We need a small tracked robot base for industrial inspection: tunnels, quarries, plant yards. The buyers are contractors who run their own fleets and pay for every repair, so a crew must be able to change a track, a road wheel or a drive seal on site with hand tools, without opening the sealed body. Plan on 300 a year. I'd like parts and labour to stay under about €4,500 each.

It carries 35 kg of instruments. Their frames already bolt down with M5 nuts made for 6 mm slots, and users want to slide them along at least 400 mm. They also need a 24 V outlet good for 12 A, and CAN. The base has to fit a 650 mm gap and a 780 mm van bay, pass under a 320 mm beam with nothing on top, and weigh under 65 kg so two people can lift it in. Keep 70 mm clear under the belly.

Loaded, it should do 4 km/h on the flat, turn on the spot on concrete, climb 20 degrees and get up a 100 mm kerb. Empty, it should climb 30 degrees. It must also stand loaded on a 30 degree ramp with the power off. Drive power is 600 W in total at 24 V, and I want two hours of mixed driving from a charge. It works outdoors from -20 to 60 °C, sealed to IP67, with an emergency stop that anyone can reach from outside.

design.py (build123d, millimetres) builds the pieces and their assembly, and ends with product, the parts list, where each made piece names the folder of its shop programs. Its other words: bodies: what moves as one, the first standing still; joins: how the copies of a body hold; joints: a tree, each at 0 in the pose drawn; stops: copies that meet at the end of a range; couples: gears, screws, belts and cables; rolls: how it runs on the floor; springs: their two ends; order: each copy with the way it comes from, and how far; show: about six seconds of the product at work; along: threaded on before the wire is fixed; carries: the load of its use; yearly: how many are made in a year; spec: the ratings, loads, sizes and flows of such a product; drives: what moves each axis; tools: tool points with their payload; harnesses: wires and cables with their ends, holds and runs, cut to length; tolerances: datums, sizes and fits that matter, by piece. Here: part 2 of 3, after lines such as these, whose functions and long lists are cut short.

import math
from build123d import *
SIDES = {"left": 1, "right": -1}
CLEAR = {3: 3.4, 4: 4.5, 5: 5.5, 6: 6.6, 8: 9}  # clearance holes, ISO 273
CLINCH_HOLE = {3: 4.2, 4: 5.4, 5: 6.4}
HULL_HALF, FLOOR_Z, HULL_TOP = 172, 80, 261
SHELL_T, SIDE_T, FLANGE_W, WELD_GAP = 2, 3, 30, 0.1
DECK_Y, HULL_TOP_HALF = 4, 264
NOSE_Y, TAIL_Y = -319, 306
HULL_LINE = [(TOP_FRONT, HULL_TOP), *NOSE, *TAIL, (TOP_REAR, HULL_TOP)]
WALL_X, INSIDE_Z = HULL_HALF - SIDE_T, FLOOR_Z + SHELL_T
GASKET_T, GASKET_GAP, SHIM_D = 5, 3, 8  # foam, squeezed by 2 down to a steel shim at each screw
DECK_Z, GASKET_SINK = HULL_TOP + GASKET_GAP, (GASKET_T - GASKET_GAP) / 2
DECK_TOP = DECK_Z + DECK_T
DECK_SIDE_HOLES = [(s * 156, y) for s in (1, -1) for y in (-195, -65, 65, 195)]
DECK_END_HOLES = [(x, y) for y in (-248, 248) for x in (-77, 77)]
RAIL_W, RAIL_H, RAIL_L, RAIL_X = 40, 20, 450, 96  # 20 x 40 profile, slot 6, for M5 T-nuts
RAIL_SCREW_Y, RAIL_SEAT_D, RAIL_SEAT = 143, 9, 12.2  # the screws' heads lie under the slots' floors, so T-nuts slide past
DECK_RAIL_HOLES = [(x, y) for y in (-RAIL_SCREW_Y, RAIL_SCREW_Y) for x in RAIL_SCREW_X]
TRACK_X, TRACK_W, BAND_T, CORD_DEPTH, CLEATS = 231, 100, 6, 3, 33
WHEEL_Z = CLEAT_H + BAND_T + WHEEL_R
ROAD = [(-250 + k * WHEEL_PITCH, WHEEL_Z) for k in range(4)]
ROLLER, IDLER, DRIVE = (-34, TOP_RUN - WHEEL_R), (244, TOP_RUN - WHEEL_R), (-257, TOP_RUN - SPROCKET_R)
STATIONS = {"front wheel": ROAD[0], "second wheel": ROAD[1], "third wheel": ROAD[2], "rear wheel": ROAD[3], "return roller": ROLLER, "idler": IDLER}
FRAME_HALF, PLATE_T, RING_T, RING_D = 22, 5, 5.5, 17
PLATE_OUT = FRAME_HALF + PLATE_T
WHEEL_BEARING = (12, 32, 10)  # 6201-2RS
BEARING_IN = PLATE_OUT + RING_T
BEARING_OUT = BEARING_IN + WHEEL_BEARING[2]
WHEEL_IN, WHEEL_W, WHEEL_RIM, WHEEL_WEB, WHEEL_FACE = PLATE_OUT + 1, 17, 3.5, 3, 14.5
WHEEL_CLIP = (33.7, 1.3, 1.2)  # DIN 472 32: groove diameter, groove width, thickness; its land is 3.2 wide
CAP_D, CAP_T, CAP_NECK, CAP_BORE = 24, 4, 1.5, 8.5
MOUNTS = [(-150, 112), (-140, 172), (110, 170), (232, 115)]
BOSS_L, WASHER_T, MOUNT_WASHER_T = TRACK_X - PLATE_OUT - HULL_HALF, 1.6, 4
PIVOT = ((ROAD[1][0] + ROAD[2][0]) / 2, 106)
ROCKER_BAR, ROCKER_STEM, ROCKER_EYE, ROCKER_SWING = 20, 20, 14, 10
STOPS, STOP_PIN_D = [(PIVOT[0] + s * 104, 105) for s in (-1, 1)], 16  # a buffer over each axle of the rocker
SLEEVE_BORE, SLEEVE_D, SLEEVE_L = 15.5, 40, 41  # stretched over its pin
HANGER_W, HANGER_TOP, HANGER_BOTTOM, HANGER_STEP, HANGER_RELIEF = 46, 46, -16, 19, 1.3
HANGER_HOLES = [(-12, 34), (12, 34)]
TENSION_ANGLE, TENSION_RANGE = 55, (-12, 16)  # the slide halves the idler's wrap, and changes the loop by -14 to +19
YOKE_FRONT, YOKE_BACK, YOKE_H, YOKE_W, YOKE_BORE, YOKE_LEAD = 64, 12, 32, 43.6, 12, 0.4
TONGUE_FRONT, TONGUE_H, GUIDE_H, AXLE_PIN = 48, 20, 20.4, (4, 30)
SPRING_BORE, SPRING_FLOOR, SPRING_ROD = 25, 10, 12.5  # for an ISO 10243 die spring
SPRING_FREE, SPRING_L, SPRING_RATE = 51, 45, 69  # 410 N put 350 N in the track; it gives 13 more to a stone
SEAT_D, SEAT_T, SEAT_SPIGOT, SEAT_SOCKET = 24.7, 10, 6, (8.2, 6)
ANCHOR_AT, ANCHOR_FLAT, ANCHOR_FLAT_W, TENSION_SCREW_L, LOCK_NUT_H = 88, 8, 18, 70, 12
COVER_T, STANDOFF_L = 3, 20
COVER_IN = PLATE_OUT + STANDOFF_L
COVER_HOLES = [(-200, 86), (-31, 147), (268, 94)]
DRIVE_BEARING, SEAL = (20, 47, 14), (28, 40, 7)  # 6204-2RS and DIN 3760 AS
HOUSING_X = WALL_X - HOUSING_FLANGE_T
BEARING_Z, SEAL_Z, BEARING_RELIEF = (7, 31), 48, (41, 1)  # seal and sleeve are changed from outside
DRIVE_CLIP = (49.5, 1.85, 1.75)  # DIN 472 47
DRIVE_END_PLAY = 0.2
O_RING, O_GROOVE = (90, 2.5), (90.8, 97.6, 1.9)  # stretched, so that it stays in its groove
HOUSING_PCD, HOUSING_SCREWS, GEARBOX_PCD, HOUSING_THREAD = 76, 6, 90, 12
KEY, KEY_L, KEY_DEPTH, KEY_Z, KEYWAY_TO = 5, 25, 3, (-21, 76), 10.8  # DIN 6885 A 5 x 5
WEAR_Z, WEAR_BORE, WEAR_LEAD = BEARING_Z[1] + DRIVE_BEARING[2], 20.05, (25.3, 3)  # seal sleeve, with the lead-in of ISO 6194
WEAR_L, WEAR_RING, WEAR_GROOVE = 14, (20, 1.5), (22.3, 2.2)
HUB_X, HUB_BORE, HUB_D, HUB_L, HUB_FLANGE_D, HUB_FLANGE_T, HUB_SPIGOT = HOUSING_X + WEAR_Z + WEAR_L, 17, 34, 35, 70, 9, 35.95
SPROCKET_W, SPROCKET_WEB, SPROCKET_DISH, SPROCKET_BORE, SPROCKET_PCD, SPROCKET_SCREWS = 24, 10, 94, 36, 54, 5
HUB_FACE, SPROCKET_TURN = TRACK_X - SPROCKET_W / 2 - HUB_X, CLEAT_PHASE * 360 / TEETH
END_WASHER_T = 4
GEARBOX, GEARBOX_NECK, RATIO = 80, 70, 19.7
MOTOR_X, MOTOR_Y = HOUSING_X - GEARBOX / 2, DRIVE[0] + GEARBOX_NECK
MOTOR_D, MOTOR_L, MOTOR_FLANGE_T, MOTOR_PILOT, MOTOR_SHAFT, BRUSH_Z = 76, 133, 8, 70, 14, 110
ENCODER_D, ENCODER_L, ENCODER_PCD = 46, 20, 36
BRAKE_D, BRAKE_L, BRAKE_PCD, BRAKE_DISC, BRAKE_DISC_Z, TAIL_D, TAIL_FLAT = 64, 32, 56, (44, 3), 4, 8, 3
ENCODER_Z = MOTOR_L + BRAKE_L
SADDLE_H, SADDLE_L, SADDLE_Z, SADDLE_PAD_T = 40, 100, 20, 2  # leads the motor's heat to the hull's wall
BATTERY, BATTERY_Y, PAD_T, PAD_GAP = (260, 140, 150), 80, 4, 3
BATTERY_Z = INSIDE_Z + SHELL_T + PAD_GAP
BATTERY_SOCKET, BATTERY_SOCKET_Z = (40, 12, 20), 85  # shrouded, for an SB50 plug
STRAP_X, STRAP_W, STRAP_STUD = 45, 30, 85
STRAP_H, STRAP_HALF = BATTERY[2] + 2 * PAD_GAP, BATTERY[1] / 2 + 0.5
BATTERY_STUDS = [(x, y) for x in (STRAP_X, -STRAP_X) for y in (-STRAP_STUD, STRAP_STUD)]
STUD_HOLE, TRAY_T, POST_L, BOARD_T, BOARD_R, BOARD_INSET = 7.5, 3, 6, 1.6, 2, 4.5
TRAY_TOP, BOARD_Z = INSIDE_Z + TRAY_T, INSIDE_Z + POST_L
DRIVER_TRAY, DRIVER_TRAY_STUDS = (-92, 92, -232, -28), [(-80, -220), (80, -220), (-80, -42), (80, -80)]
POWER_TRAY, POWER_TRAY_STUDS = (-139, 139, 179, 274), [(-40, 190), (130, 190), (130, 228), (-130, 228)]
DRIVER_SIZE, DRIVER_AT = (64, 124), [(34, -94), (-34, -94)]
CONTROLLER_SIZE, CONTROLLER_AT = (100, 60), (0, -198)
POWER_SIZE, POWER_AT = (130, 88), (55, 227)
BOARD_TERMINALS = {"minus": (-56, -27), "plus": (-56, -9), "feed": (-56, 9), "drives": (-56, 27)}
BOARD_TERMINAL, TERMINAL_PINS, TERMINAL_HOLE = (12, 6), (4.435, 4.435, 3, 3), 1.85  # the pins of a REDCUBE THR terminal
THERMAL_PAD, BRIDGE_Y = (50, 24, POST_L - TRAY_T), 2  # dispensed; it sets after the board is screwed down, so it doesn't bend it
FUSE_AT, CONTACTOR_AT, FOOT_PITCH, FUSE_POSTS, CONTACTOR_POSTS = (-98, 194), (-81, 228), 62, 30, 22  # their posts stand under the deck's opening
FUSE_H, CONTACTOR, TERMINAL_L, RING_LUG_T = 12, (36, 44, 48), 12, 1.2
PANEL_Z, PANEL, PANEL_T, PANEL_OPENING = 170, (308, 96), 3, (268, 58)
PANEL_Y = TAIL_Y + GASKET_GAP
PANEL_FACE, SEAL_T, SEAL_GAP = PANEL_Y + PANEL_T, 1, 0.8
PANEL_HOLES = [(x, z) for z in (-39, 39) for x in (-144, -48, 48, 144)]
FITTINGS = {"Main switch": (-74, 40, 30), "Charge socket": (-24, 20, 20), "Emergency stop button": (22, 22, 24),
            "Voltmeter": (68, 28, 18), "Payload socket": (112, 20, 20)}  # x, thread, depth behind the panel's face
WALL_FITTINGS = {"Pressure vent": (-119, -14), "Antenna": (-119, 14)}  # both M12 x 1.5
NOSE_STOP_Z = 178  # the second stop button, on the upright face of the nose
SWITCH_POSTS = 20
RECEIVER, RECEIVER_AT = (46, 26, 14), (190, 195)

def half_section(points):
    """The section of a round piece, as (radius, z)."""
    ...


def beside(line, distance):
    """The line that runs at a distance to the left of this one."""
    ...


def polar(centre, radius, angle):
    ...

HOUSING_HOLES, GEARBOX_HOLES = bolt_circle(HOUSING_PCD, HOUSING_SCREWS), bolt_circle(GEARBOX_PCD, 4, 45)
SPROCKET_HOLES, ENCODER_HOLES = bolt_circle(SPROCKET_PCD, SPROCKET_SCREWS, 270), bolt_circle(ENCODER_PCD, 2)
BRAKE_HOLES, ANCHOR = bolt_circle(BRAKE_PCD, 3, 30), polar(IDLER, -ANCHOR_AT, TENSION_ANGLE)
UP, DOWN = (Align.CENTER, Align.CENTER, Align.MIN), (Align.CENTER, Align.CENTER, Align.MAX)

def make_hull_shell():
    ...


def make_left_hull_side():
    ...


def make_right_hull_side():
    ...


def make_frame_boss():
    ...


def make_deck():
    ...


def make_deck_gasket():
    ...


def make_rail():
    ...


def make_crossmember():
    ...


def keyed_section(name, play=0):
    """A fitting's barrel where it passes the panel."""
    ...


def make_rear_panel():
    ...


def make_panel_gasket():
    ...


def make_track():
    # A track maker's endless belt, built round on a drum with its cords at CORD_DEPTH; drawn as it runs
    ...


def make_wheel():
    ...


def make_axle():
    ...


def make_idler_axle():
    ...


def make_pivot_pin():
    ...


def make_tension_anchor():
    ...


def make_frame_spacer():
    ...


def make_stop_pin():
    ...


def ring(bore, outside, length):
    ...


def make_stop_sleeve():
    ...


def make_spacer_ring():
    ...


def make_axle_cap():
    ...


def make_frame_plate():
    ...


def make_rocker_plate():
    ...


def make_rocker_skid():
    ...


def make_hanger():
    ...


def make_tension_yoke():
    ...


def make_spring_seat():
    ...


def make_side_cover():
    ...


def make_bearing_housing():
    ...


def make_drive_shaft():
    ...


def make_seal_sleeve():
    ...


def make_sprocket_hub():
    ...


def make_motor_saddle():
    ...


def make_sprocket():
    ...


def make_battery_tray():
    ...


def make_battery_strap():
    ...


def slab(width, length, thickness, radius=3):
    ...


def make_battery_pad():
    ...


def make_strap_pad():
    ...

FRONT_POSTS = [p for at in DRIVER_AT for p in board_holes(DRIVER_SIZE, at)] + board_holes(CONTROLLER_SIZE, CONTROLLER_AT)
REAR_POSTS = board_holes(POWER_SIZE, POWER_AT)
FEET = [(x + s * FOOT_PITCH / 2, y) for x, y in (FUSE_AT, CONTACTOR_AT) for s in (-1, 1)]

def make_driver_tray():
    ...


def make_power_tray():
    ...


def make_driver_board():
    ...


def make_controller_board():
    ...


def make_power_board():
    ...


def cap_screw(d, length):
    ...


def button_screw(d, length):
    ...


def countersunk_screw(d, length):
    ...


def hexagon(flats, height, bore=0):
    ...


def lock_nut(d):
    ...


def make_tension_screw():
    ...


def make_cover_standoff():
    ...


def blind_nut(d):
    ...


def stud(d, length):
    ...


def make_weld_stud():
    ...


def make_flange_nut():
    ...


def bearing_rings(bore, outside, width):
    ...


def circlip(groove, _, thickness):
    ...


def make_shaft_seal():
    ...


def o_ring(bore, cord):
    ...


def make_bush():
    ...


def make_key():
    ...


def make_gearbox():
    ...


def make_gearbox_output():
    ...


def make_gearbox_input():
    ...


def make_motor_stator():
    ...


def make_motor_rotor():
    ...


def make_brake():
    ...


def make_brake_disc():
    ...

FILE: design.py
def make_encoder():
    with BuildPart() as encoder:
        Cylinder(ENCODER_D / 2, ENCODER_L, align=UP)
        fillet(encoder.edges().sort_by(Axis.Z)[-1], 1.5)
        with Locations((0, ENCODER_D / 2, ENCODER_L / 2)):
            Box(14, 8, 8)  # socket
        Hole(11, 12)
        with Locations(*ENCODER_HOLES):
            Hole(CLEAR[3] / 2)
    return encoder.part


def make_battery():
    with BuildPart() as battery:
        Box(*BATTERY, align=UP)
        fillet(battery.edges(), 5)
        with Locations((0, (BATTERY[1] + BATTERY_SOCKET[1]) / 2, BATTERY_SOCKET_Z)):
            Box(*BATTERY_SOCKET)
    return battery.part


def make_board_terminal():
    with BuildPart() as terminal:
        add(slab(BOARD_TERMINAL[0], *BOARD_TERMINAL, 1))
        with GridLocations(*TERMINAL_PINS):
            Box(1.1, 1.1, 2.5, align=DOWN)
        Cylinder(2.5, BOARD_TERMINAL[1] + TERMINAL_L, align=UP)
    return terminal.part


def footed_box(width, length, height, posts, post_d):
    """Switchgear with two feet and two terminal posts."""
    with BuildPart() as unit:
        add(slab(width, length, height))
        with BuildSketch():
            SlotCenterToCenter(FOOT_PITCH, 16, rotation=90)
            with GridLocations(0, FOOT_PITCH, 1, 2):
                Circle(3, mode=Mode.SUBTRACT)
        extrude(amount=TRAY_T)
        with Locations((0, 0, height)), GridLocations(0, posts, 1, 2):
            Cylinder(post_d / 2, TERMINAL_L, align=UP)
    return unit.part


def panel_fitting(name, front):
    """A threaded barrel that goes in from outside; front is the section of what shows."""
    _, thread, depth = FITTINGS[name]
    with BuildPart() as fitting:
        revolve(half_section([(0, -depth), (thread / 2 - 2, -depth), (thread / 2 - 2, 0), *front]))
        extrude(keyed_section(name), -13)
        for z, length in ((-SEAL_GAP, SEAL_GAP), (-13, 13.2 - SHELL_T - SEAL_GAP)):  # a key stands between the seal and the nut, and is short enough for the nose's sheet
            add(Pos(0, 0, z) * ring(thread, 2 * thread, length), mode=Mode.SUBTRACT)
    return fitting.part


def make_main_switch():
    with BuildPart() as switch:
        add(panel_fitting("Main switch", [(25, 0), (25, 5, 1), (18, 5), (18, 10, 1), (0, 10)]))
        add(slab(9, 34, 24))
        with Locations((0, 0, -FITTINGS["Main switch"][2])), GridLocations(SWITCH_POSTS, 0, 2, 1):
            Cylinder(3, TERMINAL_L, align=DOWN)
    return switch.part


def make_stop_button():
    return panel_fitting("Emergency stop button", [(15, 0), (15, 6, 1), (9, 6), (9, 13), (18, 13), (18, 25, 6), (0, 26)])


def make_voltmeter():
    return panel_fitting("Voltmeter", [(18, 0), (18, 4, 1), (14, 4), (14, 3), (0, 3)])


def make_socket(name):
    return panel_fitting(name, [(13.5, 0), (13.5, 3), (10.5, 3), (10.5, 13), (8, 13), (8, 4), (0, 4)])


def make_socket_cap():
    with BuildPart() as cap:
        revolve(half_section([(10, 4), (13, 4), (13, 15, 1.5), (0, 15), (0, 13), (10, 13)]))
    return cap.part


def wall_fitting(front):
    with BuildPart() as fitting:
        revolve(half_section([(0, -12), (6, -12), (6, 0), *front]))
    return fitting.part


def make_tie_mount():
    with BuildPart() as mount:
        add(slab(20, 20, 1.5, 2))
        Box(9, 6, 5, align=UP)
        with Locations((0, 0, 1.5)):
            Box(5, 6, 2, align=UP, mode=Mode.SUBTRACT)
    return mount.part


# ---------------------------------------------------------------- places

def across(x, at, way=1):
    """At x and (y, z), with the piece's z along way * x and its y up."""
    return Plane((x, *at), x_dir=(0, way, 0), z_dir=(way, 0, 0)).location


def on_axles(out, places):
    """Both ends of each place on both tracks, pointing away from the track's middle; the inner end comes first."""
    return [across(s * TRACK_X + way * out, at, way) for s in SIDES.values() for at in places for way in (-s, s)]


def on_tracks(places, shift=0):
    return [across(s * TRACK_X + shift, at) for s in SIDES.values() for at in places]


def on_slides(back):
    """So far back along each tension slide, with the piece's z toward the idler."""
    return [place * SLOPE * Pos(-back, 0, 0) * Rot(0, 90, 0) for place in on_tracks([IDLER])]


def on_plates(at):
    return [across(s * TRACK_X + way * (FRAME_HALF + PLATE_T / 2) - PLATE_T / 2, at) for s in SIDES.values() for way in (-s, s)]


def outward(x, places, way=1):
    return [across(s * x, at, s * way) for s in SIDES.values() for at in places]


def on_drives(x, holes=((0, 0),), turn=0):
    return [place * Pos(*hole) * Rot(turn, 0, 0) for place in outward(x, [DRIVE]) for hole in holes]


def on_shafts(x, holes=((0, 0),)):
    return [across(s * x, DRIVE, s) * Rot(0, 0, s * SPROCKET_TURN) * Pos(*hole) for s in SIDES.values() for hole in holes]


def rearward(x, y, z):
    return Plane((x, y, z), x_dir=(-1, 0, 0), z_dir=(0, 1, 0)).location


def on_motors(z, holes=((0, 0),)):
    return [rearward(s * MOTOR_X, MOTOR_Y + z, DRIVE[1]) * Pos(*hole) for s in SIDES.values() for hole in holes]


def on_panel(name, behind=False):
    return rearward(FITTINGS[name][0], PANEL_Y, PANEL_Z) * (FLIP if behind else Pos(0, 0, PANEL_T + SEAL_GAP))


FLIP, UNDER, SLOPE, CROSSWISE = Rot(180, 0, 0), Pos(0, 0, -SEAL_GAP), Rot(0, 0, TENSION_ANGLE), Rot(0, 0, 90)
AXLES = list(STATIONS.values())
SEAT_AT = SPRING_FLOOR + SPRING_L + SEAT_T
FUSE_SEATS = [(FUSE_AT[0] + s * FUSE_POSTS / 2, FUSE_AT[1], TRAY_TOP + FUSE_H) for s in (1, -1)]
CONTACTOR_SEATS = [(CONTACTOR_AT[0] + s * CONTACTOR_POSTS / 2, CONTACTOR_AT[1], TRAY_TOP + CONTACTOR[2]) for s in (1, -1)]
BOARD_SEATS = [(POWER_AT[0] + x, POWER_AT[1] + y, BOARD_Z + BOARD_T + BOARD_TERMINAL[1]) for x, y in BOARD_TERMINALS.values()]
HANGER_BOLTS = [(PIVOT[0] + y, PIVOT[1] + z) for y, z in HANGER_HOLES]
BATTERY_STUD_PLACES = [(x, BATTERY_Y + y) for x, y in BATTERY_STUDS]
FLOOR_STUDS = DRIVER_TRAY_STUDS + POWER_TRAY_STUDS + BATTERY_STUD_PLACES
TAIL_LOW, TAIL_HIGH = [Vector(0, *p) for p in beside(HULL_LINE[-2:], SHELL_T)]
TAIL_MIDDLE, TAIL_INWARD = (TAIL_LOW + TAIL_HIGH) / 2, Vector(1, 0, 0).cross(TAIL_HIGH - TAIL_LOW)

# Tie mounts: the piece that each sticks to, and its plane, with x along the bundle
TIES = {
    "power rear": ("Left hull side-1", Plane((WALL_X, 170, 140), (0, 1, 0), (-1, 0, 0))),
    "power front": ("Left hull side-1", Plane((WALL_X, 50, 140), (0, 1, 0), (-1, 0, 0))),
    "power floor": ("Battery tray-1", Plane((100, -4, INSIDE_Z + SHELL_T), (1, 0, 0), (0, 0, 1))),
    "power middle": ("Battery tray-1", Plane((0, -4, INSIDE_Z + SHELL_T), (1, 0, 0), (0, 0, 1))),
    "signal start": ("Left hull side-1", Plane((WALL_X, 225, 205), (0, 1, 1), (-1, 0, 0))),
    "signal tail": ("Hull shell-1", Plane(TAIL_MIDDLE + Vector(45, 0, 0), (1, 0, 0), TAIL_INWARD)),
    "signal corner": ("Hull shell-1", Plane(TAIL_MIDDLE + Vector(-100, 0, 0), (1, 0, 0), TAIL_INWARD)),
    "signal side": ("Right hull side-1", Plane((-WALL_X, 225, 232), (0, 1, 0), (1, 0, 0))),
    "signal rear": ("Right hull side-1", Plane((-WALL_X, 110, 232), (0, 1, 0), (1, 0, 0))),
    "signal middle": ("Right hull side-1", Plane((-WALL_X, -20, 232), (0, 1, 0), (1, 0, 0))),
    "signal front": ("Right hull side-1", Plane((-WALL_X, -160, 232), (0, 1, 0), (1, 0, 0))),
    "signal gearbox": ("Gearbox-2", Plane((-MOTOR_X + 20, -224, DRIVE[1] + GEARBOX / 2), (1, 0, 0), (0, 0, 1))),
    "left encoder": ("Gearbox-1", Plane((MOTOR_X - 28, -199, DRIVE[1] + GEARBOX / 2), (1, 0, 0), (0, 0, 1))),
    "right encoder": ("Gearbox-2", Plane((-MOTOR_X + 28, -199, DRIVE[1] + GEARBOX / 2), (1, 0, 0), (0, 0, 1))),
}

if __name__ == "__main__":
    def copies(piece, places):
        return [place * piece for place in places]

    wheel_inner, wheel_outer = bearing_rings(*WHEEL_BEARING)
    drive_inner, drive_outer = bearing_rings(*DRIVE_BEARING)
    drive_bearings = [place * Pos(0, 0, z) for place in on_drives(HOUSING_X) for z in BEARING_Z]
    caps = on_axles(BEARING_OUT, AXLES) + on_axles(PLATE_OUT, [PIVOT, ANCHOR])
    blind_nuts = ([Pos(x, DECK_Y + y, HULL_TOP - SIDE_T) * FLIP for x, y in DECK_SIDE_HOLES] + [Pos(x, DECK_Y + y, HULL_TOP - SHELL_T) * FLIP for x, y in DECK_END_HOLES]
                  + [rearward(x, TAIL_Y - SHELL_T, PANEL_Z + z) * FLIP for x, z in PANEL_HOLES])
    tray_nuts = ([Pos(x, y, TRAY_TOP) for x, y in DRIVER_TRAY_STUDS + POWER_TRAY_STUDS] + [Pos(x, y, INSIDE_Z + 2 * SHELL_T) for x, y in BATTERY_STUD_PLACES]
                 + [Pos(x, y, TRAY_TOP + TRAY_T) for x, y in FEET])
    shims = [Pos(x, DECK_Y + y, HULL_TOP) for x, y in DECK_SIDE_HOLES + DECK_END_HOLES] + [rearward(x, TAIL_Y, PANEL_Z + z) for x, z in PANEL_HOLES]
    terminals = [Pos(at) for at in CONTACTOR_SEATS] + [on_panel("Main switch") * Pos(s * SWITCH_POSTS / 2, 0, -FITTINGS["Main switch"][2]) * FLIP for s in (-1, 1)]
    vent_place, antenna_place = [rearward(x, PANEL_FACE + SEAL_GAP, PANEL_Z + z) for x, z in WALL_FITTINGS.values()]
    nose_stop = Plane((0, NOSE_Y - SEAL_GAP, NOSE_STOP_Z), x_dir=(1, 0, 0), z_dir=(0, -1, 0)).location
    assembly = Compound(children=[
        Location() * make_hull_shell(),  # Hull shell-1
        Location() * make_left_hull_side(),  # Left hull side-1
        Location() * make_right_hull_side(),  # Right hull side-1
        *copies(make_frame_boss(), outward(HULL_HALF, MOUNTS)),  # Frame boss
        *copies(blind_nut(4), blind_nuts),  # Blind nut M4
        *copies(make_weld_stud(), [Pos(x, y, INSIDE_Z) for x, y in FLOOR_STUDS]),  # Weld stud
        Pos(0, DECK_Y, HULL_TOP - GASKET_SINK) * make_deck_gasket(),  # Deck gasket-1
        *copies(ring(4.3, SHIM_D, GASKET_GAP), shims),  # Gasket shim
        Pos(0, DECK_Y, DECK_Z) * make_deck(),  # Deck-1
        *copies(countersunk_screw(4, 16), [Pos(x, DECK_Y + y, DECK_TOP) for x, y in DECK_SIDE_HOLES + DECK_END_HOLES]),  # Deck screw
        *copies(make_rail(), [Pos(s * RAIL_X, DECK_Y, DECK_TOP + RAIL_H / 2) for s in SIDES.values()]),  # Rail
        *copies(make_crossmember(), [Pos(0, DECK_Y + s * RAIL_SCREW_Y, DECK_Z) for s in (-1, 1)]),  # Crossmember
        *copies(blind_nut(5), [Pos(x, DECK_Y + y, DECK_Z - SHELL_T) * FLIP for x, y in DECK_RAIL_HOLES]),  # Blind nut M5
        *copies(cap_screw(5, 20), [Pos(x, DECK_Y + y, DECK_TOP + RAIL_H - RAIL_SEAT) for x, y in DECK_RAIL_HOLES]),  # Rail screw
        *copies(make_track(), on_tracks([(0, 0)])),  # Track
        *copies(make_frame_plate(), on_plates((0, 0))),  # Frame plate
        *copies(make_frame_spacer(), on_tracks(MOUNTS)),  # Frame spacer
        *copies(ring(8.4, 21, MOUNT_WASHER_T), outward(TRACK_X + PLATE_OUT, MOUNTS)),  # Mount washer
        *copies(ring(8.4, 16, WASHER_T), on_axles(PLATE_OUT, HANGER_BOLTS)),  # Washer
        *copies(cap_screw(8, 70), outward(TRACK_X + PLATE_OUT + MOUNT_WASHER_T, MOUNTS) + outward(TRACK_X + PLATE_OUT + WASHER_T, HANGER_BOLTS)),  # Frame bolt
        *copies(lock_nut(8), outward(TRACK_X - PLATE_OUT - WASHER_T, HANGER_BOLTS, -1)),  # Hanger nut
        *copies(make_axle(), on_tracks(AXLES[:-1])),  # Axle
        *copies(make_idler_axle(), [place * SLOPE for place in on_tracks([IDLER])]),  # Idler axle
        *copies(ring(2.4, AXLE_PIN[0] + 0.04, AXLE_PIN[1]), [place * SLOPE * Rot(90, 0, 0) * Pos(0, 0, -AXLE_PIN[1] / 2) for place in on_tracks([IDLER])]),  # Axle spring pin
        *copies(make_spacer_ring(), on_axles(PLATE_OUT, AXLES)),  # Spacer ring
        *copies(make_wheel(), on_axles(WHEEL_IN, AXLES)),  # Wheel
        *copies(wheel_inner, on_axles(BEARING_IN, AXLES)),  # Wheel bearing inner ring
        *copies(wheel_outer, on_axles(BEARING_IN, AXLES)),  # Wheel bearing outer ring
        *copies(circlip(*WHEEL_CLIP), on_axles(BEARING_IN - WHEEL_CLIP[1], AXLES)),  # Wheel circlip
        *copies(make_axle_cap(), caps),  # Axle cap
        *copies(cap_screw(8, 16), [place * Pos(0, 0, CAP_T) for place in caps]),  # Thread lock axle screw
        *copies(make_hanger(), on_tracks([PIVOT])),  # Hanger
        *copies(make_bush(), on_axles(FRAME_HALF - HANGER_RELIEF, [PIVOT])),  # Bush
        *copies(make_pivot_pin(), on_tracks([PIVOT])),  # Pivot pin
        *copies(make_rocker_plate(), on_plates(PIVOT)),  # Rocker plate
        *copies(make_rocker_skid(), on_tracks([(PIVOT[0], WHEEL_Z)])),  # Rocker skid
        *copies(make_stop_pin(), on_tracks(STOPS)),  # Stop pin
        *copies(make_stop_sleeve(), on_tracks(STOPS, -SLEEVE_L / 2)),  # Stop sleeve
        *copies(make_tension_yoke(), [place * SLOPE for place in on_tracks([IDLER])]),  # Tension yoke
        *copies(ring(SPRING_ROD + 0.5, SPRING_BORE - 0.6, SPRING_L), on_slides(SPRING_FLOOR + SPRING_L)),  # Recoil spring
        *copies(make_spring_seat(), on_slides(SEAT_AT)),  # Spring seat
        *copies(make_tension_anchor(), [place * SLOPE for place in on_tracks([ANCHOR])]),  # Tension anchor
        *copies(make_tension_screw(), [place * FLIP for place in on_slides(SEAT_AT - SEAT_SOCKET[1] + TENSION_SCREW_L)]),  # Tension screw
        *copies(hexagon(13, LOCK_NUT_H, 8), [place * FLIP for place in on_slides(ANCHOR_AT + ANCHOR_FLAT)]),  # Tension lock nut
        *copies(make_cover_standoff(), outward(TRACK_X + PLATE_OUT, COVER_HOLES)),  # Cover standoff
        *copies(make_side_cover(), [across(s * (TRACK_X + COVER_IN + COVER_T / 2) - COVER_T / 2, (0, 0)) for s in SIDES.values()]),  # Side cover
        *copies(button_screw(5, 10), outward(TRACK_X + COVER_IN + COVER_T, COVER_HOLES)),  # Cover screw
        *copies(make_bearing_housing(), on_drives(HOUSING_X)),  # Bearing housing
        *copies(o_ring(*O_RING), on_drives(WALL_X - O_GROOVE[2] / 2)),  # Housing O-ring
        *copies(cap_screw(6, 12), on_drives(HULL_HALF, HOUSING_HOLES)),  # Thread lock housing screw
        *copies(make_shaft_seal(), on_drives(HOUSING_X + SEAL_Z + SEAL[2], turn=180)),  # Shaft seal
        *copies(make_seal_sleeve(), on_drives(HOUSING_X + WEAR_Z)),  # Seal sleeve
        *copies(o_ring(*WEAR_RING), on_drives(HOUSING_X + WEAR_Z + WEAR_GROOVE[1] / 2)),  # Sleeve O-ring
        *copies(drive_inner, drive_bearings),  # Drive bearing inner ring
        *copies(drive_outer, drive_bearings),  # Drive bearing outer ring
        *copies(circlip(*DRIVE_CLIP), on_drives(HOUSING_X + BEARING_Z[0] - DRIVE_END_PLAY - DRIVE_CLIP[1])),  # Drive circlip
        *copies(make_drive_shaft(), on_shafts(HOUSING_X)),  # Drive shaft
        *copies(make_key(), [place * Pos(0, 0, z) for place in on_shafts(HOUSING_X) for z in KEY_Z]),  # Key
        *copies(make_sprocket_hub(), on_shafts(HUB_X)),  # Sprocket hub
        *copies(make_sprocket(), on_shafts(HUB_X + HUB_FACE)),  # Sprocket
        *copies(cap_screw(6, 20), on_shafts(HUB_X + HUB_FACE + SPROCKET_WEB, SPROCKET_HOLES)),  # Sprocket screw
        *copies(ring(CLEAR[6], 28, END_WASHER_T), on_drives(HUB_X + HUB_L)),  # End washer
        *copies(cap_screw(6, 16), on_drives(HUB_X + HUB_L + END_WASHER_T)),  # Thread lock end screw
        *copies(make_gearbox(), [place * Rot(0, 0, turn) for place, turn in zip(on_motors(0), (180, 0))]),  # Gearbox
        *copies(make_gearbox_output(), on_shafts(MOTOR_X)),  # Gearbox output
        *copies(make_gearbox_input(), on_motors(0)),  # Gearbox input
        *copies(cap_screw(6, 90), on_drives(HOUSING_X - GEARBOX, GEARBOX_HOLES, 180)),  # Gearbox screw
        *copies(make_motor_stator(), on_motors(0)),  # Motor stator
        *copies(make_motor_rotor(), on_motors(0)),  # Motor rotor
        *copies(cap_screw(5, 16), on_motors(MOTOR_FLANGE_T, GEARBOX_HOLES)),  # Motor screw
        *copies(make_motor_saddle(), [place * Rot(0, 0, turn) for place, turn in zip(on_motors(SADDLE_Z), (180, 0))]),  # Motor saddle
        *copies(slab(SADDLE_L, SADDLE_H, SADDLE_PAD_T), outward(WALL_X - SADDLE_PAD_T, [(MOTOR_Y + SADDLE_Z + SADDLE_L / 2, DRIVE[1])])),  # Saddle pad
        *copies(make_brake(), on_motors(MOTOR_L)),  # Brake
        *copies(make_brake_disc(), on_motors(MOTOR_L + BRAKE_DISC_Z)),  # Brake disc
        *copies(cap_screw(3, 40), on_motors(ENCODER_Z, BRAKE_HOLES)),  # Brake screw
        *copies(ring(8.04, 20, 7), on_motors(ENCODER_Z + 3)),  # Encoder magnet
        *copies(make_encoder(), on_motors(ENCODER_Z)),  # Encoder
        *copies(cap_screw(3, 25), on_motors(ENCODER_Z + ENCODER_L, ENCODER_HOLES)),  # Encoder screw
        Pos(0, 0, INSIDE_Z) * make_driver_tray(),  # Driver tray-1
        Pos(0, 0, INSIDE_Z) * make_power_tray(),  # Power tray-1
        *copies(ring(3, CLINCH_HOLE[3], POST_L), [Pos(x, y, INSIDE_Z) for x, y in FRONT_POSTS + REAR_POSTS]),  # Board standoff
        *copies(stud(5, 15), [Pos(x, y, INSIDE_Z) for x, y in FEET]),  # Tray stud
        *copies(make_flange_nut(), tray_nuts),  # Tray nut
        *copies(slab(*THERMAL_PAD), [Pos(x, y + BRIDGE_Y, TRAY_TOP) for x, y in DRIVER_AT]),  # Thermal pad
        *copies(make_driver_board(), [Pos(x, y, BOARD_Z) for x, y in DRIVER_AT]),  # Driver board
        Pos(*CONTROLLER_AT, BOARD_Z) * make_controller_board(),  # Controller board-1
        Pos(*POWER_AT, BOARD_Z) * make_power_board(),  # Power board-1
        *copies(make_board_terminal(), [Pos(x, y, BOARD_Z + BOARD_T) for x, y, _ in BOARD_SEATS]),  # Board terminal
        *copies(cap_screw(3, 6), [Pos(x, y, BOARD_Z + BOARD_T) for x, y in FRONT_POSTS + REAR_POSTS]),  # Board screw
        Pos(*FUSE_AT, TRAY_TOP) * CROSSWISE * footed_box(26, 46, FUSE_H, FUSE_POSTS, 5),  # Main fuse-1
        Pos(*CONTACTOR_AT, TRAY_TOP) * CROSSWISE * footed_box(*CONTACTOR, CONTACTOR_POSTS, 6),  # Contactor-1
        Pos(0, BATTERY_Y, INSIDE_Z) * make_battery_tray(),  # Battery tray-1
        Pos(0, BATTERY_Y, INSIDE_Z + SHELL_T) * make_battery_pad(),  # Battery pad-1
        Pos(0, BATTERY_Y, BATTERY_Z) * make_battery(),  # Battery-1
        *copies(make_battery_strap(), [Pos(s * STRAP_X, BATTERY_Y, INSIDE_Z + SHELL_T) for s in SIDES.values()]),  # Battery strap
        *copies(make_strap_pad(), [Pos(s * STRAP_X, BATTERY_Y, INSIDE_Z + SHELL_T + STRAP_H - PAD_T) for s in SIDES.values()]),  # Strap pad
        rearward(0, TAIL_Y - GASKET_SINK, PANEL_Z) * make_panel_gasket(),  # Panel gasket-1
        rearward(0, PANEL_Y, PANEL_Z) * make_rear_panel(),  # Rear panel-1
        *copies(button_screw(4, 16), [rearward(x, PANEL_FACE, PANEL_Z + z) for x, z in PANEL_HOLES]),  # Panel screw
        on_panel("Main switch") * make_main_switch(),  # Main switch-1
        on_panel("Main switch", True) * hexagon(46, 5, 40),  # Switch nut-1
        *copies(make_stop_button(), [on_panel("Emergency stop button"), nose_stop]),  # Emergency stop button
        *copies(hexagon(27, 4, 22), [on_panel("Emergency stop button", True), nose_stop * Pos(0, 0, -SHELL_T - SEAL_GAP) * FLIP]),  # Button nut
        on_panel("Voltmeter") * make_voltmeter(),  # Voltmeter-1
        on_panel("Voltmeter", True) * hexagon(33, 4, 28),  # Voltmeter nut-1
        on_panel("Charge socket") * make_socket("Charge socket"),  # Charge socket-1
        on_panel("Payload socket") * make_socket("Payload socket"),  # Payload socket-1
        *copies(hexagon(25, 4, 20), [on_panel(name, True) for name in ("Charge socket", "Payload socket")]),  # Socket nut
        *copies(make_socket_cap(), [on_panel(name) for name in ("Charge socket", "Payload socket")]),  # Socket cap
        vent_place * wall_fitting([(10, 0), (10, 6, 2), (0, 6)]),  # Pressure vent-1
        antenna_place * wall_fitting([(10, 0), (10, 6, 1), (6, 8), (5, 29, 4), (0, 29)]),  # Antenna-1
        *copies(hexagon(18, 6, 12), [place * Pos(0, 0, -PANEL_T - SEAL_GAP) * FLIP for place in (vent_place, antenna_place)]),  # Wall nut
        on_panel("Main switch") * UNDER * ring(40, 49, SEAL_T),  # Switch seal-1
        *copies(ring(22, 30, SEAL_T), [on_panel("Emergency stop button") * UNDER, nose_stop * UNDER]),  # Button seal
        on_panel("Voltmeter") * UNDER * ring(28, 35, SEAL_T),  # Voltmeter seal-1
        *copies(ring(20, 27, SEAL_T), [on_panel(name) * UNDER for name in ("Charge socket", "Payload socket")]),  # Socket seal
        *copies(ring(12, 20, SEAL_T), [vent_place * UNDER, antenna_place * UNDER]),  # Wall seal
        *copies(lock_nut(6), [place * Pos(0, 0, RING_LUG_T) for place in terminals]),  # Terminal nut
        *copies(lock_nut(5), [Pos(x, y, z + RING_LUG_T) for x, y, z in FUSE_SEATS]),  # Fuse nut
        *copies(lock_nut(5), [Pos(x, y, z + RING_LUG_T) for x, y, z in BOARD_SEATS]),  # Board terminal nut
        across(-WALL_X, RECEIVER_AT) * slab(*RECEIVER),  # Receiver-1
        *copies(make_tie_mount(), [plane.location for _, plane in TIES.values()]),  # Tie mount
    ])


# ---------------------------------------------------------------- the product

def n(piece, *numbers):
    return [f"{piece}-{k}" for k in numbers]


def span(piece, first, count):
    return n(piece, *range(first, first + count))


def share(piece, side, count, skip=0):
    """One side's copies of a piece that each side has count of."""
    return span(piece, skip + side * count + 1, count)


def put(names, way=None, travel=40):
    step = {"put": [names] if isinstance(names, str) else names}
    return step | {"from": list(way), "travel": travel} if way else step


def reach_in(names, at, way, lift=25):
    """Through the open top to a place under the hull's rim."""
    off = Vector(way) * lift
    return put(names) | {"path": [list(off), list(Vector(0, BATTERY_Y, HULL_TOP - 50) - Vector(at) - off), [0, 0, 100]]}


def group(name, *steps):
    return {"group": name, "steps": list(steps)}


def thread(male, d, pitch, z0, z1, at=(0, 0)):
    return {"male": male, "d": d, "pitch": pitch, "from": [*at, z0], "to": [*at, z1]}


def unit(name, material, finish, grams, *threads):
    return {"bought": name, "material": material, "finish": finish, "grams": grams} | ({"threads": list(threads)} if threads else {})


def fitting(name, label, finish, grams, posts=()):
    _, d, depth = FITTINGS[name]
    return unit(label, "PA6", finish, grams, thread(True, d, 1, 0, -13), *[thread(True, 6, 1, -depth, -depth - TERMINAL_L, (x, 0)) for x in posts])


def fitting_nut(d, height=4):
    return unit(f"panel nut M{d}x1", "PA6", "black plastic", 3, thread(False, d, 1, 0, height))


STEEL, SHEET_ALU, BAR_ALU, TEMPERED = "mild steel S235", "aluminium 5052-H32", "aluminium 6061-T6", "alloy steel 42CrMo4"
BLACK, ANODISED, BLACK_ZINC = "#2b2b2e paint", "#222225 anodised aluminium", "#242426 zinc steel"
MADE = {
    "Hull shell": (STEEL, BLACK), "Left hull side": (STEEL, BLACK), "Right hull side": (STEEL, BLACK), "Frame boss": (STEEL, BLACK),
    "Deck": (SHEET_ALU, "#22262b paint"), "Deck gasket": ("foam", "black rubber"), "Rail": ("aluminium 6063-T6", "#6b747c anodised aluminium"), "Crossmember": (STEEL, "zinc steel"),
    "Rear panel": (SHEET_ALU, BLACK), "Panel gasket": ("foam", "black rubber"),
    "Wheel": ("aluminium A380", BLACK), "Side cover": (SHEET_ALU, BLACK), "Frame plate": (BAR_ALU, ANODISED),
    "Frame spacer": (BAR_ALU, ANODISED), "Axle": (TEMPERED, BLACK_ZINC), "Idler axle": (TEMPERED, BLACK_ZINC), "Spacer ring": (BAR_ALU, ANODISED), "Axle cap": (BAR_ALU, ANODISED),
    "Hanger": (BAR_ALU, ANODISED), "Pivot pin": (TEMPERED, "nickel"), "Rocker plate": ("structural steel S355", BLACK),
    "Rocker skid": ("acetal (POM)", "black plastic"), "Stop pin": (BAR_ALU, ANODISED), "Stop sleeve": ("rubber EPDM", "black rubber"),
    "Tension yoke": (BAR_ALU, ANODISED), "Spring seat": ("steel C45", BLACK_ZINC), "Tension anchor": ("steel C45", BLACK_ZINC), "Seal sleeve": ("stainless steel 420", "stainless steel"),
    "Bearing housing": (BAR_ALU, ANODISED), "Drive shaft": (TEMPERED, "nickel"), "Sprocket hub": ("steel C45", BLACK_ZINC), "Sprocket": (BAR_ALU, ANODISED), "Motor saddle": (BAR_ALU, "aluminium"),
    "Battery tray": (SHEET_ALU, "aluminium"), "Battery strap": (STEEL, "zinc steel"), "Battery pad": ("foam", "black rubber"), "Strap pad": ("foam", "black rubber"),
    "Driver tray": (SHEET_ALU, "aluminium"), "Power tray": (SHEET_ALU, "aluminium"),
    "Driver board": ("FR4", "green"), "Controller board": ("FR4", "green"), "Power board": ("FR4", "green"),
}
OUTSIDE_SCREWS = {"Deck screw": "ISO10642 M4x16", "Frame bolt": "ISO4762 M8x70", "Thread lock axle screw": "ISO4762 M8x16", "Cover screw": "ISO7380 M5x10", "Panel screw": "ISO7380 M4x16",
                  "Thread lock housing screw": "ISO4762 M6x12", "Sprocket screw": "ISO4762 M6x20", "Thread lock end screw": "ISO4762 M6x16", "Tension screw": f"ISO4017 M8x{TENSION_SCREW_L}",
                  "Hanger nut": "ISO7040 M8", "Washer": "ISO7089 M8"}

STANDARD = {"Terminal nut": "ISO7040 M6", "Fuse nut": "ISO7040 M5", "Board terminal nut": "ISO7040 M5", "Brake screw": "ISO4762 M3x40", "Sleeve O-ring": "ORING 20x1.5",
            "Gearbox screw": "ISO4762 M6x90", "Motor screw": "ISO4762 M5x16", "Encoder screw": "ISO4762 M3x25", "Board screw": "ISO4762 M3x6",
            "Wall nut": "ISO4035 M12x1.5", "Board standoff": f"STANDOFF M3x{POST_L}", "Tray stud": "STUD M5x15", "Housing O-ring": "ORING 90x2.5"}
BEARINGS = {"Wheel": "ball bearing 6201-2RS", "Drive": "ball bearing 6204-2RS"}  # sealed on both sides and greased for life
MOTOR = "brushed DC motor 24 V 300 W 3000 rpm 0.95 N m, 80 mm flange, with thermistor and suppression capacitors"
BRAKE = "spring-applied power-off brake 1.5 N m, coil 24 V 9 W"
REDUCER = f"right-angle bevel-helical gearbox {RATIO}:1, 80 mm frame, hollow keyed output 17 mm"
ENCODER = "magnetic encoder kit 1024 lines, 5 V"
pieces = {name: {"folder": name.lower().replace(" ", "_"), "material": material, "finish": finish} for name, (material, finish) in MADE.items()}
pieces |= {name: {"bought": label, "finish": BLACK_ZINC} for name, label in OUTSIDE_SCREWS.items()}
pieces |= {name: {"bought": label} for name, label in STANDARD.items()}
pieces |= {f"{name} bearing {race} ring": {"bought": label, "material": "steel"} for name, label in BEARINGS.items() for race in ("inner", "outer")}
pieces |= {f"{name} seal": unit(f"flat sealing washer for M{d}, 1 mm", "rubber EPDM", "black rubber", 0.5)
           for name, d in {"Switch": 40, "Button": 22, "Voltmeter": 28, "Socket": 20, "Wall": 12}.items()}
pieces |= {
    "Rail screw": {"bought": "ISO4762 M5x20", "finish": "stainless steel"},
    "Blind nut M4": unit("blind self-clinching nut M4", "steel", "steel", 2, thread(False, 4, 0.7, -1.4, 9)),
    "Blind nut M5": unit("blind self-clinching nut M5", "steel", "zinc steel", 2, thread(False, 5, 0.8, -1.4, 9)),
    "Weld stud": unit("weld stud ISO 13918 PT M5x12", STEEL, "steel", 2, thread(True, 5, 0.8, 1, 12)),
    "Tension lock nut": unit("tall hexagon nut DIN 6330 M8", "steel", BLACK_ZINC, 9, thread(False, 8, 1.25, 0, LOCK_NUT_H)),
    "Tray nut": unit("serrated flange lock nut DIN 6923 M5", "steel", "zinc steel", 2, thread(False, 5, 0.8, 0, 5)),
    "Cover standoff": unit("hexagon spacer M5x20, 10 across flats, male-female", "steel", BLACK_ZINC, 13, thread(True, 5, 0.8, 0, -6), thread(False, 5, 0.8, STANDOFF_L, STANDOFF_L - 10)),
    "Wheel circlip": unit("circlip DIN 472 32x1.2", "stainless spring steel 301", "stainless steel", 2) | {"flexible": True},
    "Drive circlip": unit("circlip DIN 472 47x1.75", "spring steel", "blackened steel", 7) | {"flexible": True},
    "Bush": unit("flanged polymer plain bearing 16x18x12", "acetal (POM)", "dark grey plastic", 1),
    "Shaft seal": unit("double-lip radial shaft seal DIN 3760 AS 28x40x7, stainless spring", "rubber NBR", "black rubber", 7),
    "Key": unit("parallel key DIN 6885 A 5x5x25", "steel C45", "steel", 5),
    "Gasket shim": unit(f"spacer 4.3x{SHIM_D}x{GASKET_GAP}", "stainless steel 304", "stainless steel", 0.8),
    "Track": unit(f"endless rubber track {TRACK_W} x 50 x {CLEATS}, drum-built, aramid cord 400 N/mm, length within 0.5 %", "rubber NR", "black rubber", 2200),
    "Recoil spring": unit(f"die spring ISO 10243 medium {SPRING_BORE}x{SPRING_FREE}, free length {SPRING_FREE}, {SPRING_RATE} N/mm", "spring steel", "blue paint", 60),
    "Axle spring pin": unit("slotted spring pin ISO 8752 4x30", "stainless spring steel 301", "stainless steel", 2),
    "Mount washer": unit("heavy washer DIN 7349 8.4x21x4", "steel", BLACK_ZINC, 9),
    "End washer": unit("shaft end washer GB/T 892 28x4", "steel", BLACK_ZINC, 18),
    "Gearbox": unit(REDUCER, "aluminium", "aluminium", 1200, *[thread(False, 5, 0.8, 0, -11, at) for at in GEARBOX_HOLES]),
    "Gearbox output": unit(REDUCER, "steel", "steel", 600),
    "Gearbox input": unit(REDUCER, "steel", "steel", 140),
    "Motor stator": unit(MOTOR, "steel", "black paint", 1500, *[thread(False, 3, 0.5, MOTOR_L, MOTOR_L - 9, at) for at in BRAKE_HOLES]),
    "Motor rotor": unit(MOTOR, "steel", "copper", 1100),
    "Brake": unit(BRAKE, "steel", "zinc steel", 420, *[thread(False, 3, 0.5, BRAKE_L, BRAKE_L - 7, at) for at in ENCODER_HOLES]),
    "Brake disc": unit(BRAKE, "steel", "blackened steel", 25),
    "Encoder": unit(ENCODER, "PA6", "black plastic", 40),
    "Encoder magnet": unit("encoder ring magnet on a hub, 20x8x7", "steel", "nickel", 12),
    "Battery": unit("LiFePO4 battery pack 24 V 30 Ah with BMS protection (60 A, 100 A for 10 s), thermistor and SB50 socket", "ABS", "blue plastic", 7000),
    "Thermal pad": unit("cure-in-place thermal gap filler pad 50x24x3, 4 W/mK", "silicone", "light blue rubber", 11),
    "Saddle pad": unit(f"cure-in-place thermal gap filler pad {SADDLE_L}x{SADDLE_H}x{SADDLE_PAD_T}, 4 W/mK", "silicone", "light blue rubber", 25),
    "Board terminal": unit("solder-in board terminal with M5 stud, 85 A", "brass", "tin", 10, thread(True, 5, 0.8, BOARD_TERMINAL[1], BOARD_TERMINAL[1] + TERMINAL_L)),
    "Socket cap": unit("push-on sealing cap for a 21 mm socket", "rubber EPDM", "black rubber", 4),
    "Main fuse": unit("MIDI fuse 60 A 58 V in a bolt-down holder", "PA6", "red plastic", 45, *[thread(True, 5, 0.8, FUSE_H, FUSE_H + TERMINAL_L, (0, s * FUSE_POSTS / 2)) for s in (-1, 1)]),
    "Contactor": unit("DC contactor 100 A, coil 24 V 4 W", "PA6", "black plastic", 190, *[thread(True, 6, 1, CONTACTOR[2], CONTACTOR[2] + TERMINAL_L, (0, s * CONTACTOR_POSTS / 2)) for s in (-1, 1)]),
    "Main switch": fitting("Main switch", "rotary battery isolator switch 48 V 100 A IP67", "black plastic", 110, (-SWITCH_POSTS / 2, SWITCH_POSTS / 2)),
    "Emergency stop button": fitting("Emergency stop button", "emergency stop switch 22 mm, latching, 2 NC, 3 A, IP67", "red plastic", 40),
    "Voltmeter": fitting("Voltmeter", "round panel voltmeter 6-36 V IP67", "black plastic", 20),
    "Charge socket": fitting("Charge socket", "circular panel socket 2-pin 20 A IP68", "black plastic", 18),
    "Payload socket": fitting("Payload socket", "circular panel socket 4-pin 20 A IP68", "black plastic", 20),
    "Switch nut": fitting_nut(40, 5), "Button nut": fitting_nut(22), "Voltmeter nut": fitting_nut(28), "Socket nut": fitting_nut(20),
    "Pressure vent": unit("membrane pressure vent M12x1.5 IP68", "PA6", "black plastic", 3, thread(True, 12, 1.5, 0, -12)),
    "Antenna": unit("stud-mount stub antenna 2.4 GHz IP67", "PA6", "black plastic", 20, thread(True, 12, 1.5, 0, -12)),
    "Receiver": unit("2.4 GHz radio receiver, SBUS, 5 V, with external antenna socket", "ABS", "black plastic", 15),
    "Tie mount": unit("self-adhesive cable tie mount 20x20", "PA6", "white plastic", 1),
}

X, Y, Z = (1, 0, 0), (0, 1, 0), (0, 0, 1)
FORWARD, BELOW = (0, -1, 0), (0, 0, -1)
UP_SLIDE, OVER_SLIDE, DOWN_SLIDE = [(0, *polar((0, 0), 1, TENSION_ANGLE + turn)) for turn in (0, 90, 180)]
bodies, joints, joins, couples, stops, springs, drives = {"hull": []}, [], [], [], [], [], []
drive_steps, frame_steps = [], []


def joint(name, kind, on, members, at, axis, **more):
    bodies[name] = members
    joints.append({"name": name, "type": kind, "on": on, "moves": name, "at": list(at), "axis": list(axis), **more})


for i, (side, s) in enumerate(SIDES.items()):
    k, middle, out, inward = i + 1, s * TRACK_X, (s, 0, 0), (-s, 0, 0)
    track, shaft, housing, sprocket, hanger, yoke, screw = (f"{p}-{k}" for p in ("Track", "Drive shaft", "Bearing housing", "Sprocket", "Hanger", "Tension yoke", "Tension screw"))
    inner_rings, outer_rings, keys = share("Drive bearing inner ring", i, 2), share("Drive bearing outer ring", i, 2), share("Key", i, 2)
    axles, plates, rockers, bushes = share("Axle", i, 5) + [f"Idler axle-{k}"], share("Frame plate", i, 2), share("Rocker plate", i, 2), share("Bush", i, 2)
    end_caps, end_screws = share("Axle cap", i, 4, 24), share("Thread lock axle screw", i, 4, 24)  # pivot pin, then anchor
    hanger_washers, stop_pins, sleeves = share("Washer", i, 4), share("Stop pin", i, 2), share("Stop sleeve", i, 2)
    skid, spring, seat, axle_pin = (f"{p}-{k}" for p in ("Rocker skid", "Recoil spring", "Spring seat", "Axle spring pin"))

    # Motor, gearbox, shaft and sprocket: 0.95 N m x 19.7 x 0.92; 1.27 m/s at that torque, 1.5 running light on the pack's 25.6 V
    # The brake holds 1.5 x 19.7 = 30 N m; the laden robot on 30 degrees asks 17.6
    joint(f"{side} sprocket", "hinge", "hull", [shaft, sprocket, f"Sprocket hub-{k}", f"End washer-{k}", f"Thread lock end screw-{k}", f"Gearbox output-{k}",
                                               f"Seal sleeve-{k}", f"Sleeve O-ring-{k}", *inner_rings, *keys, *share("Sprocket screw", i, SPROCKET_SCREWS)], (middle, *DRIVE), X)
    joint(f"{side} rotor", "hinge", "hull", [f"Motor rotor-{k}", f"Gearbox input-{k}", f"Brake disc-{k}", f"Encoder magnet-{k}"], (s * MOTOR_X, MOTOR_Y, DRIVE[1]), Y)
    couples.append({"follows": f"{side} rotor", "drive": f"{side} sprocket", "ratio": s * RATIO, "between": [f"Gearbox input-{k}", f"Gearbox output-{k}"], "unit": True})
    drives.append({"joint": f"{side} sprocket", "by": [f"Motor stator-{k}", f"Motor rotor-{k}"], "rated": 17, "peak": 45, "speed": 1080, "brake": True})
    joins += [[r, shaft, "press"] for r in inner_rings] + [[f"Shaft seal-{k}", housing, "press"], [f"Encoder magnet-{k}", f"Motor rotor-{k}", "glue"]]
    joins += [[f"Motor saddle-{k}", f"Motor stator-{k}", "glue"], [f"Saddle pad-{k}", f"Motor saddle-{k}", "glue"]]
    drive_steps += [
        group(f"{side} shaft", put(shaft), put([inner_rings[0], outer_rings[0]], inward, 70), put([inner_rings[1], outer_rings[1]], out, 70)),
        group(f"{side} drive", put(housing), put(f"@{side} shaft", inward, 100), put(f"Drive circlip-{k}", inward, 55),
              put(f"Sleeve O-ring-{k}", out, 60), put(f"Seal sleeve-{k}", out, 60), put(f"Shaft seal-{k}", out, 60),
              put(keys, (0, *polar((0, 0), 1, 90 + SPROCKET_TURN)), 60), put([f"Gearbox-{k}", f"Gearbox output-{k}", f"Gearbox input-{k}"], inward, 50), put(share("Gearbox screw", i, 4), inward, 95),
              put([f"Motor stator-{k}", f"Motor rotor-{k}"], Y), put(share("Motor screw", i, 4), Y, 180), put(f"Motor saddle-{k}", out),
              put([f"Brake-{k}", f"Brake disc-{k}"], Y, 50), put(share("Brake screw", i, 3), Y, 50), put(f"Encoder magnet-{k}", Y), put(f"Encoder-{k}", Y),
              put(share("Encoder screw", i, 2), Y), put(f"Housing O-ring-{k}", out, 80)),
        {"put": [f"@{side} drive"], "path": [[-105 * s, 0, 0], [0, 85, 0], [0, 0, 160]]},
        # The filler is spread on the saddle beforehand, and sets once the drive is screwed home
        put(share("Thread lock housing screw", i, HOUSING_SCREWS), out, 90), put(f"Saddle pad-{k}") | {"in_place": "poured"}, put(f"Sprocket hub-{k}", out), put(f"End washer-{k}", out), put(f"Thread lock end screw-{k}", out),
        put(sprocket, out), put(share("Sprocket screw", i, SPROCKET_SCREWS), out)]

    # Rocker and tensioner
    joint(f"{side} rocker", "hinge", "hull", [*rockers, f"Pivot pin-{k}", skid, *axles[1:3], *end_caps[:2], *end_screws[:2]],
          (middle, *PIVOT), X, range=[-ROCKER_SWING, ROCKER_SWING], holds_by="load")
    # The screw is turned in until the spring's seat stands 1 out of the yoke, and its lock nut is run down onto the anchor
    turns = [travel / 1.25 * 360 for travel in TENSION_RANGE]
    joint(f"{side} tension screw", "screw", "hull", [screw, seat], (middle, *ANCHOR), UP_SLIDE, pitch=1.25, range=turns,
          after={f"{side} lock nut": -turns[1], f"{side} tension": TENSION_RANGE[1]})
    joint(f"{side} lock nut", "screw", f"{side} tension screw", [f"Tension lock nut-{k}"], (middle, *ANCHOR), UP_SLIDE, pitch=1.25, range=[-turns[1], 0])
    joint(f"{side} tension", "slide", "hull", [yoke, axles[5], axle_pin], (middle, *IDLER), UP_SLIDE, range=[TENSION_RANGE[0], TONGUE_FRONT + YOKE_BACK],
          holds_by="load", comes_out=True)  # the spring holds it against the track; with the track off it pulls out of its open guides
    springs.append({"copy": spring, "from": [f"{side} tension screw", [middle, *polar(IDLER, -SPRING_FLOOR - SPRING_L, TENSION_ANGLE)]],
                    "to": [f"{side} tension", [middle, *polar(IDLER, -SPRING_FLOOR, TENSION_ANGLE)]]})
    stops += [{"joint": f"{side} rocker", "at": at, "between": [skid, sleeve]} for at, sleeve in zip((-ROCKER_SWING, ROCKER_SWING), sleeves)]
    stops.append({"joint": f"{side} tension", "at": TENSION_RANGE[0], "between": [yoke, plates[0]]})
    joins += [[bush, hanger, "press"] for bush in bushes] + [[sleeve, pin, "press"] for sleeve, pin in zip(sleeves, stop_pins)] + [[axle_pin, yoke, "press"], [axle_pin, axles[5], "press"]]

    # Wheels: each disc turns on its own bearing
    wheel_groups, wheel_steps = [], {}
    for e, (end, way) in enumerate((("inner", inward), ("outer", out))):
        numbers = [2 * (len(STATIONS) * i + j) + e + 1 for j in range(len(STATIONS))]
        for w, (station, at) in zip(numbers, STATIONS.items()):
            wheel, inner, outer, clip = (f"{p}-{w}" for p in ("Wheel", "Wheel bearing inner ring", "Wheel bearing outer ring", "Wheel circlip"))
            carrier = f"{side} rocker" if at in ROAD[1:3] else f"{side} tension" if at == IDLER else "hull"
            name = f"{side} {end} {station}"
            bodies[carrier] += [f"Spacer ring-{w}", inner, f"Axle cap-{w}", f"Thread lock axle screw-{w}"]
            joint(name, "hinge", carrier, [wheel, outer, clip], (middle + way[0] * (WHEEL_IN + WHEEL_W / 2), *at), X)
            couples.append({"follows": name, "drive": f"{side} sprocket", "between": [wheel, sprocket], "belt": track})
            joins.append([outer, wheel, "press"])
            wheel_groups.append(group(f"wheel {w}", put(wheel), put([inner, outer], (-way[0], 0, 0), 20), put(clip, (-way[0], 0, 0), 10)))
        wheel_steps[end] = [put(n("Spacer ring", *numbers), way), put([f"@wheel {w}" for w in numbers], way), put(n("Axle cap", *numbers) + [end_caps[2 + e]], way),
                            put(n("Thread lock axle screw", *numbers) + [end_screws[2 + e]], way)]
    frame_steps += [
        *wheel_groups,
        group(f"{side} hanger", put(hanger), put(bushes[0], inward), put(bushes[1], out)),
        group(f"{side} rocker", put(rockers[0]), put([*axles[1:3], f"Pivot pin-{k}"], out), put(skid, out, 70), put(f"@{side} hanger", out, 70),
              put(rockers[1], out), put(end_caps[0], inward), put(end_screws[0], inward), put(end_caps[1], out), put(end_screws[1], out)),
        group(f"{side} anchor", put(f"Tension anchor-{k}"), put(f"Tension lock nut-{k}", DOWN_SLIDE), put(screw, DOWN_SLIDE, 70)),
        group(f"{side} yoke", put(yoke), put(axles[5], out, 80), put(axle_pin, OVER_SLIDE), put(spring, DOWN_SLIDE, 60), put(seat, DOWN_SLIDE)),
        group(f"{side} frame", put(plates[0]), put([axles[0], axles[3], axles[4], *stop_pins, *share("Frame spacer", i, 4)], out), put(sleeves, out, 60),
              put(f"@{side} anchor", out, 90), put(f"@{side} rocker", out, 90),
              put(plates[1], out), put(hanger_washers[1::2], out), put(share("Frame bolt", i, 2, 8), out, 90), put(hanger_washers[::2], inward),
              put(share("Hanger nut", i, 2), inward), put(share("Cover standoff", i, 3), out), put(f"@{side} yoke", UP_SLIDE, 90), *wheel_steps["inner"]),
        put(f"@{side} frame", out, 100), put(share("Mount washer", i, 4), out), put(share("Frame bolt", i, 4), out, 100),
        put(track, out, 120), *wheel_steps["outer"],  # the track slides on sideways, and the outer discs then keep its lugs in
        put(f"Side cover-{k}", out), put(share("Cover screw", i, 3), out)]

# The walls stop on their tabs, and the shell is clamped down onto their cut edges, which set its angles.
# The hull is TIG-welded tight all round and ground flush under the gasket; the studs are stud-welded.
# Blind nuts, standoffs and tray studs are clinched: the sheet flows into an undercut that isn't drawn
# Every screw in the running gear but the tension screw is set with thread lock; M8 at 18 N m, M6 at 8, M5 at 4.
HULL_SIDES = ["Left hull side-1", "Right hull side-1"]
for i, wall in enumerate(HULL_SIDES):
    joins += [[wall, "Hull shell-1", "weld"]] + [[boss, wall, "weld"] for boss in share("Frame boss", i, 4)] + [[nut, wall, "press"] for nut in share("Blind nut M4", i, 4)]
    joins += [[nut, f"Crossmember-{i + 1}", "press"] for nut in share("Blind nut M5", i, 4)]
    joins += [[f"{piece}-{i + 1}", "Deck-1", "glue"] for piece in ("Crossmember", "Rail")]  # bedded in sealant, which shuts the rail screws' holes
    joins += [[f"Strap pad-{i + 1}", f"Battery strap-{i + 1}", "glue"], [f"Thermal pad-{i + 1}", "Driver tray-1", "glue"]]
joins += [[nut, "Hull shell-1", "press"] for nut in span("Blind nut M4", 9, 12)] + [[s, "Hull shell-1", "weld"] for s in span("Weld stud", 1, len(FLOOR_STUDS))]
joins += [[post, "Driver tray-1", "press"] for post in span("Board standoff", 1, 12)]
joins += [[post, "Power tray-1", "press"] for post in span("Board standoff", 13, 4) + span("Tray stud", 1, 4)]
joins += [["Battery pad-1", "Battery tray-1", "glue"], ["Receiver-1", "Right hull side-1", "glue"]]
joins += [[terminal, "Power board-1", "solder"] for terminal in span("Board terminal", 1, 4)]
joins += [["Socket cap-1", "Charge socket-1", "press"], ["Socket cap-2", "Payload socket-1", "press"]]
joins += [[f"Tie mount-{k}", on, "glue"] for k, (on, _) in enumerate(TIES.values(), 1)]

DROP = 200  # from the floor of the hull to above its rim
order = [
    *[group(f"{side} wall", put(HULL_SIDES[i]), put(share("Blind nut M4", i, 4), BELOW, 15), put(share("Frame boss", i, 4), (s, 0, 0))) for i, (side, s) in enumerate(SIDES.items())],
    put("Hull shell-1"), put(span("Blind nut M4", 9, 4), BELOW, 15), put(span("Blind nut M4", 13, 8), FORWARD, 15), put(span("Weld stud", 1, len(FLOOR_STUDS)), Z, DROP),
    *[put(f"@{side} wall", (s, 0, 0)) for side, s in SIDES.items()],
    group("driver tray", put("Driver tray-1"), put(span("Board standoff", 1, 12), BELOW)),
    {"put": ["@driver tray"], "path": [[0, 0, 20], [0, 40, 0], [0, 0, DROP]]}, put(span("Tray nut", 1, 4), Z, DROP),
    group("power board", put("Power board-1"), put(span("Board terminal", 1, 4), Z)),
    group("power tray", put("Power tray-1"), put(span("Board standoff", 13, 4) + span("Tray stud", 1, 4), BELOW), put(["@power board", "Main fuse-1", "Contactor-1"], Z),
          put(span("Board screw", 13, 4) + span("Tray nut", 13, 4), Z, 70), put(n("Terminal nut", 1, 2) + n("Board terminal nut", 3, 4), Z, 70)),
    {"put": ["@power tray"], "path": [[0, 0, 20], [0, -60, 0], [0, 0, DROP]]}, put(span("Tray nut", 5, 4), Z, DROP),
    put("Battery tray-1", Z, DROP), put("Battery pad-1", Z, DROP),
    *drive_steps, *frame_steps,
    put(n("Thermal pad", 1, 2)) | {"in_place": "poured"}, put([*n("Driver board", 1, 2), "Controller board-1"], Z, DROP), put(span("Board screw", 1, 12), Z, DROP),
    reach_in("Receiver-1", (-WALL_X, *RECEIVER_AT), X),
    # The nose's stop button follows the drives, which need its room on their way in
    put("Button seal-2", FORWARD), put("Emergency stop button-2", FORWARD, 50), reach_in("Button nut-2", (0, NOSE_Y + SHELL_T, NOSE_STOP_Z), Y),
    # The panel is fitted out and wired on the bench; its two heavy leads then go on upright studs under the deck's opening
    group("panel", put("Rear panel-1"), put(["Switch seal-1", "Button seal-1", "Voltmeter seal-1", *n("Socket seal", 1, 2), *n("Wall seal", 1, 2)], Y),
          put([f"{name}-1" for name in FITTINGS | WALL_FITTINGS], Y, 50), put(n("Socket cap", 1, 2), Y),
          put(["Switch nut-1", "Button nut-1", "Voltmeter nut-1", *n("Socket nut", 1, 2), *n("Wall nut", 1, 2)], FORWARD, 50), put(n("Terminal nut", 3, 4), FORWARD)),
    put("Panel gasket-1", Y, 60), put(span("Gasket shim", 13, 8), Y, 60), put("@panel", Y, 90), put(span("Panel screw", 1, 8), Y, 60),
    *[reach_in(f"Tie mount-{k}", plane.origin, plane.z_dir) for k, (_, plane) in enumerate(TIES.values(), 1)],
    put(n("Fuse nut", 1, 2) + n("Board terminal nut", 1, 2), Z, DROP),
    put("Battery-1", Z, DROP),
    *[group(f"strap {k}", put(f"Battery strap-{k}"), put(f"Strap pad-{k}", BELOW, DROP)) for k in (1, 2)],
    put(["@strap 1", "@strap 2"], Z, DROP), put(span("Tray nut", 9, 4), Z, DROP),
    *[group(f"crossmember {k}", put(f"Crossmember-{k}"), put(share("Blind nut M5", k - 1, 4), BELOW)) for k in (1, 2)],
    group("deck", put("Deck-1"), put(["@crossmember 1", "@crossmember 2"], BELOW), put(n("Rail", 1, 2), Z), put(span("Rail screw", 1, 8), Z)),
    put("Deck gasket-1", Z), put(span("Gasket shim", 1, 12), Z), put("@deck", Z), put(span("Deck screw", 1, 12), Z),
]


# ---------------------------------------------------------------- wiring
# VBAT     battery, 60 A fuse, main switch   24 V, 47 A   AWG8 to the power board's studs; 97 A for seconds
# VM       contactor, precharged by a PTC    24 V, 30 A   AWG8 from stud to stud; a diode returns braking current to VBAT
# VL, VR   30 A slow MAXI fuse each          24 V, 15 A   AWG12 to each driver and motor; 18 A in a laden turn
# PAYLOAD  15 A self-resetting breaker       24 V, 15 A   AWG16 to the payload socket
# CHARGE   ideal diode, 15 A fuse            29 V, 10 A   AWG16 from the charge socket, which is dead without a charger; charged with the main switch on
# VLOGIC   3 A fuse                          24 V, 1.3 A  converter, voltmeter and both stop channels
# VSAFE    second stop channel               24 V, 0.9 A  signal trunk and control leads to the gate drivers and brakes
# +5V      converter, 1.1 A resettable fuse  5 V, 0.5 A   signal trunk to controller, receiver and encoders
# Motors:      15 A rated and 38 A peak, each on its own H-bridge, whose comparators limit it to 40 A, driving or braking
# Brakes:      0.4 A each, lifted by a switch on the driver board through the brake lead; they close at rest and without power
# Encoders:    four wires each to a counter of the controller
# Stop buttons: rear and nose in series. One contact of each drops the contactor, the other VSAFE, so the bridges go open and the brakes close. The controller
#              then takes ARM away from the coil's low side, and gives it back only on a reset by the operator, with VM precharged and no charger in
# Sensors:     motor current, bridge and motor temperature by each control lead; rails and the air by the battery through the signal trunk.
#              The controller turns the current down as any of the three gets hot, and shuts the brakes if a rail leaves 20 to 31 V

def plug(board, ref, **more):
    return {"board": board, "ref": ref, **more}
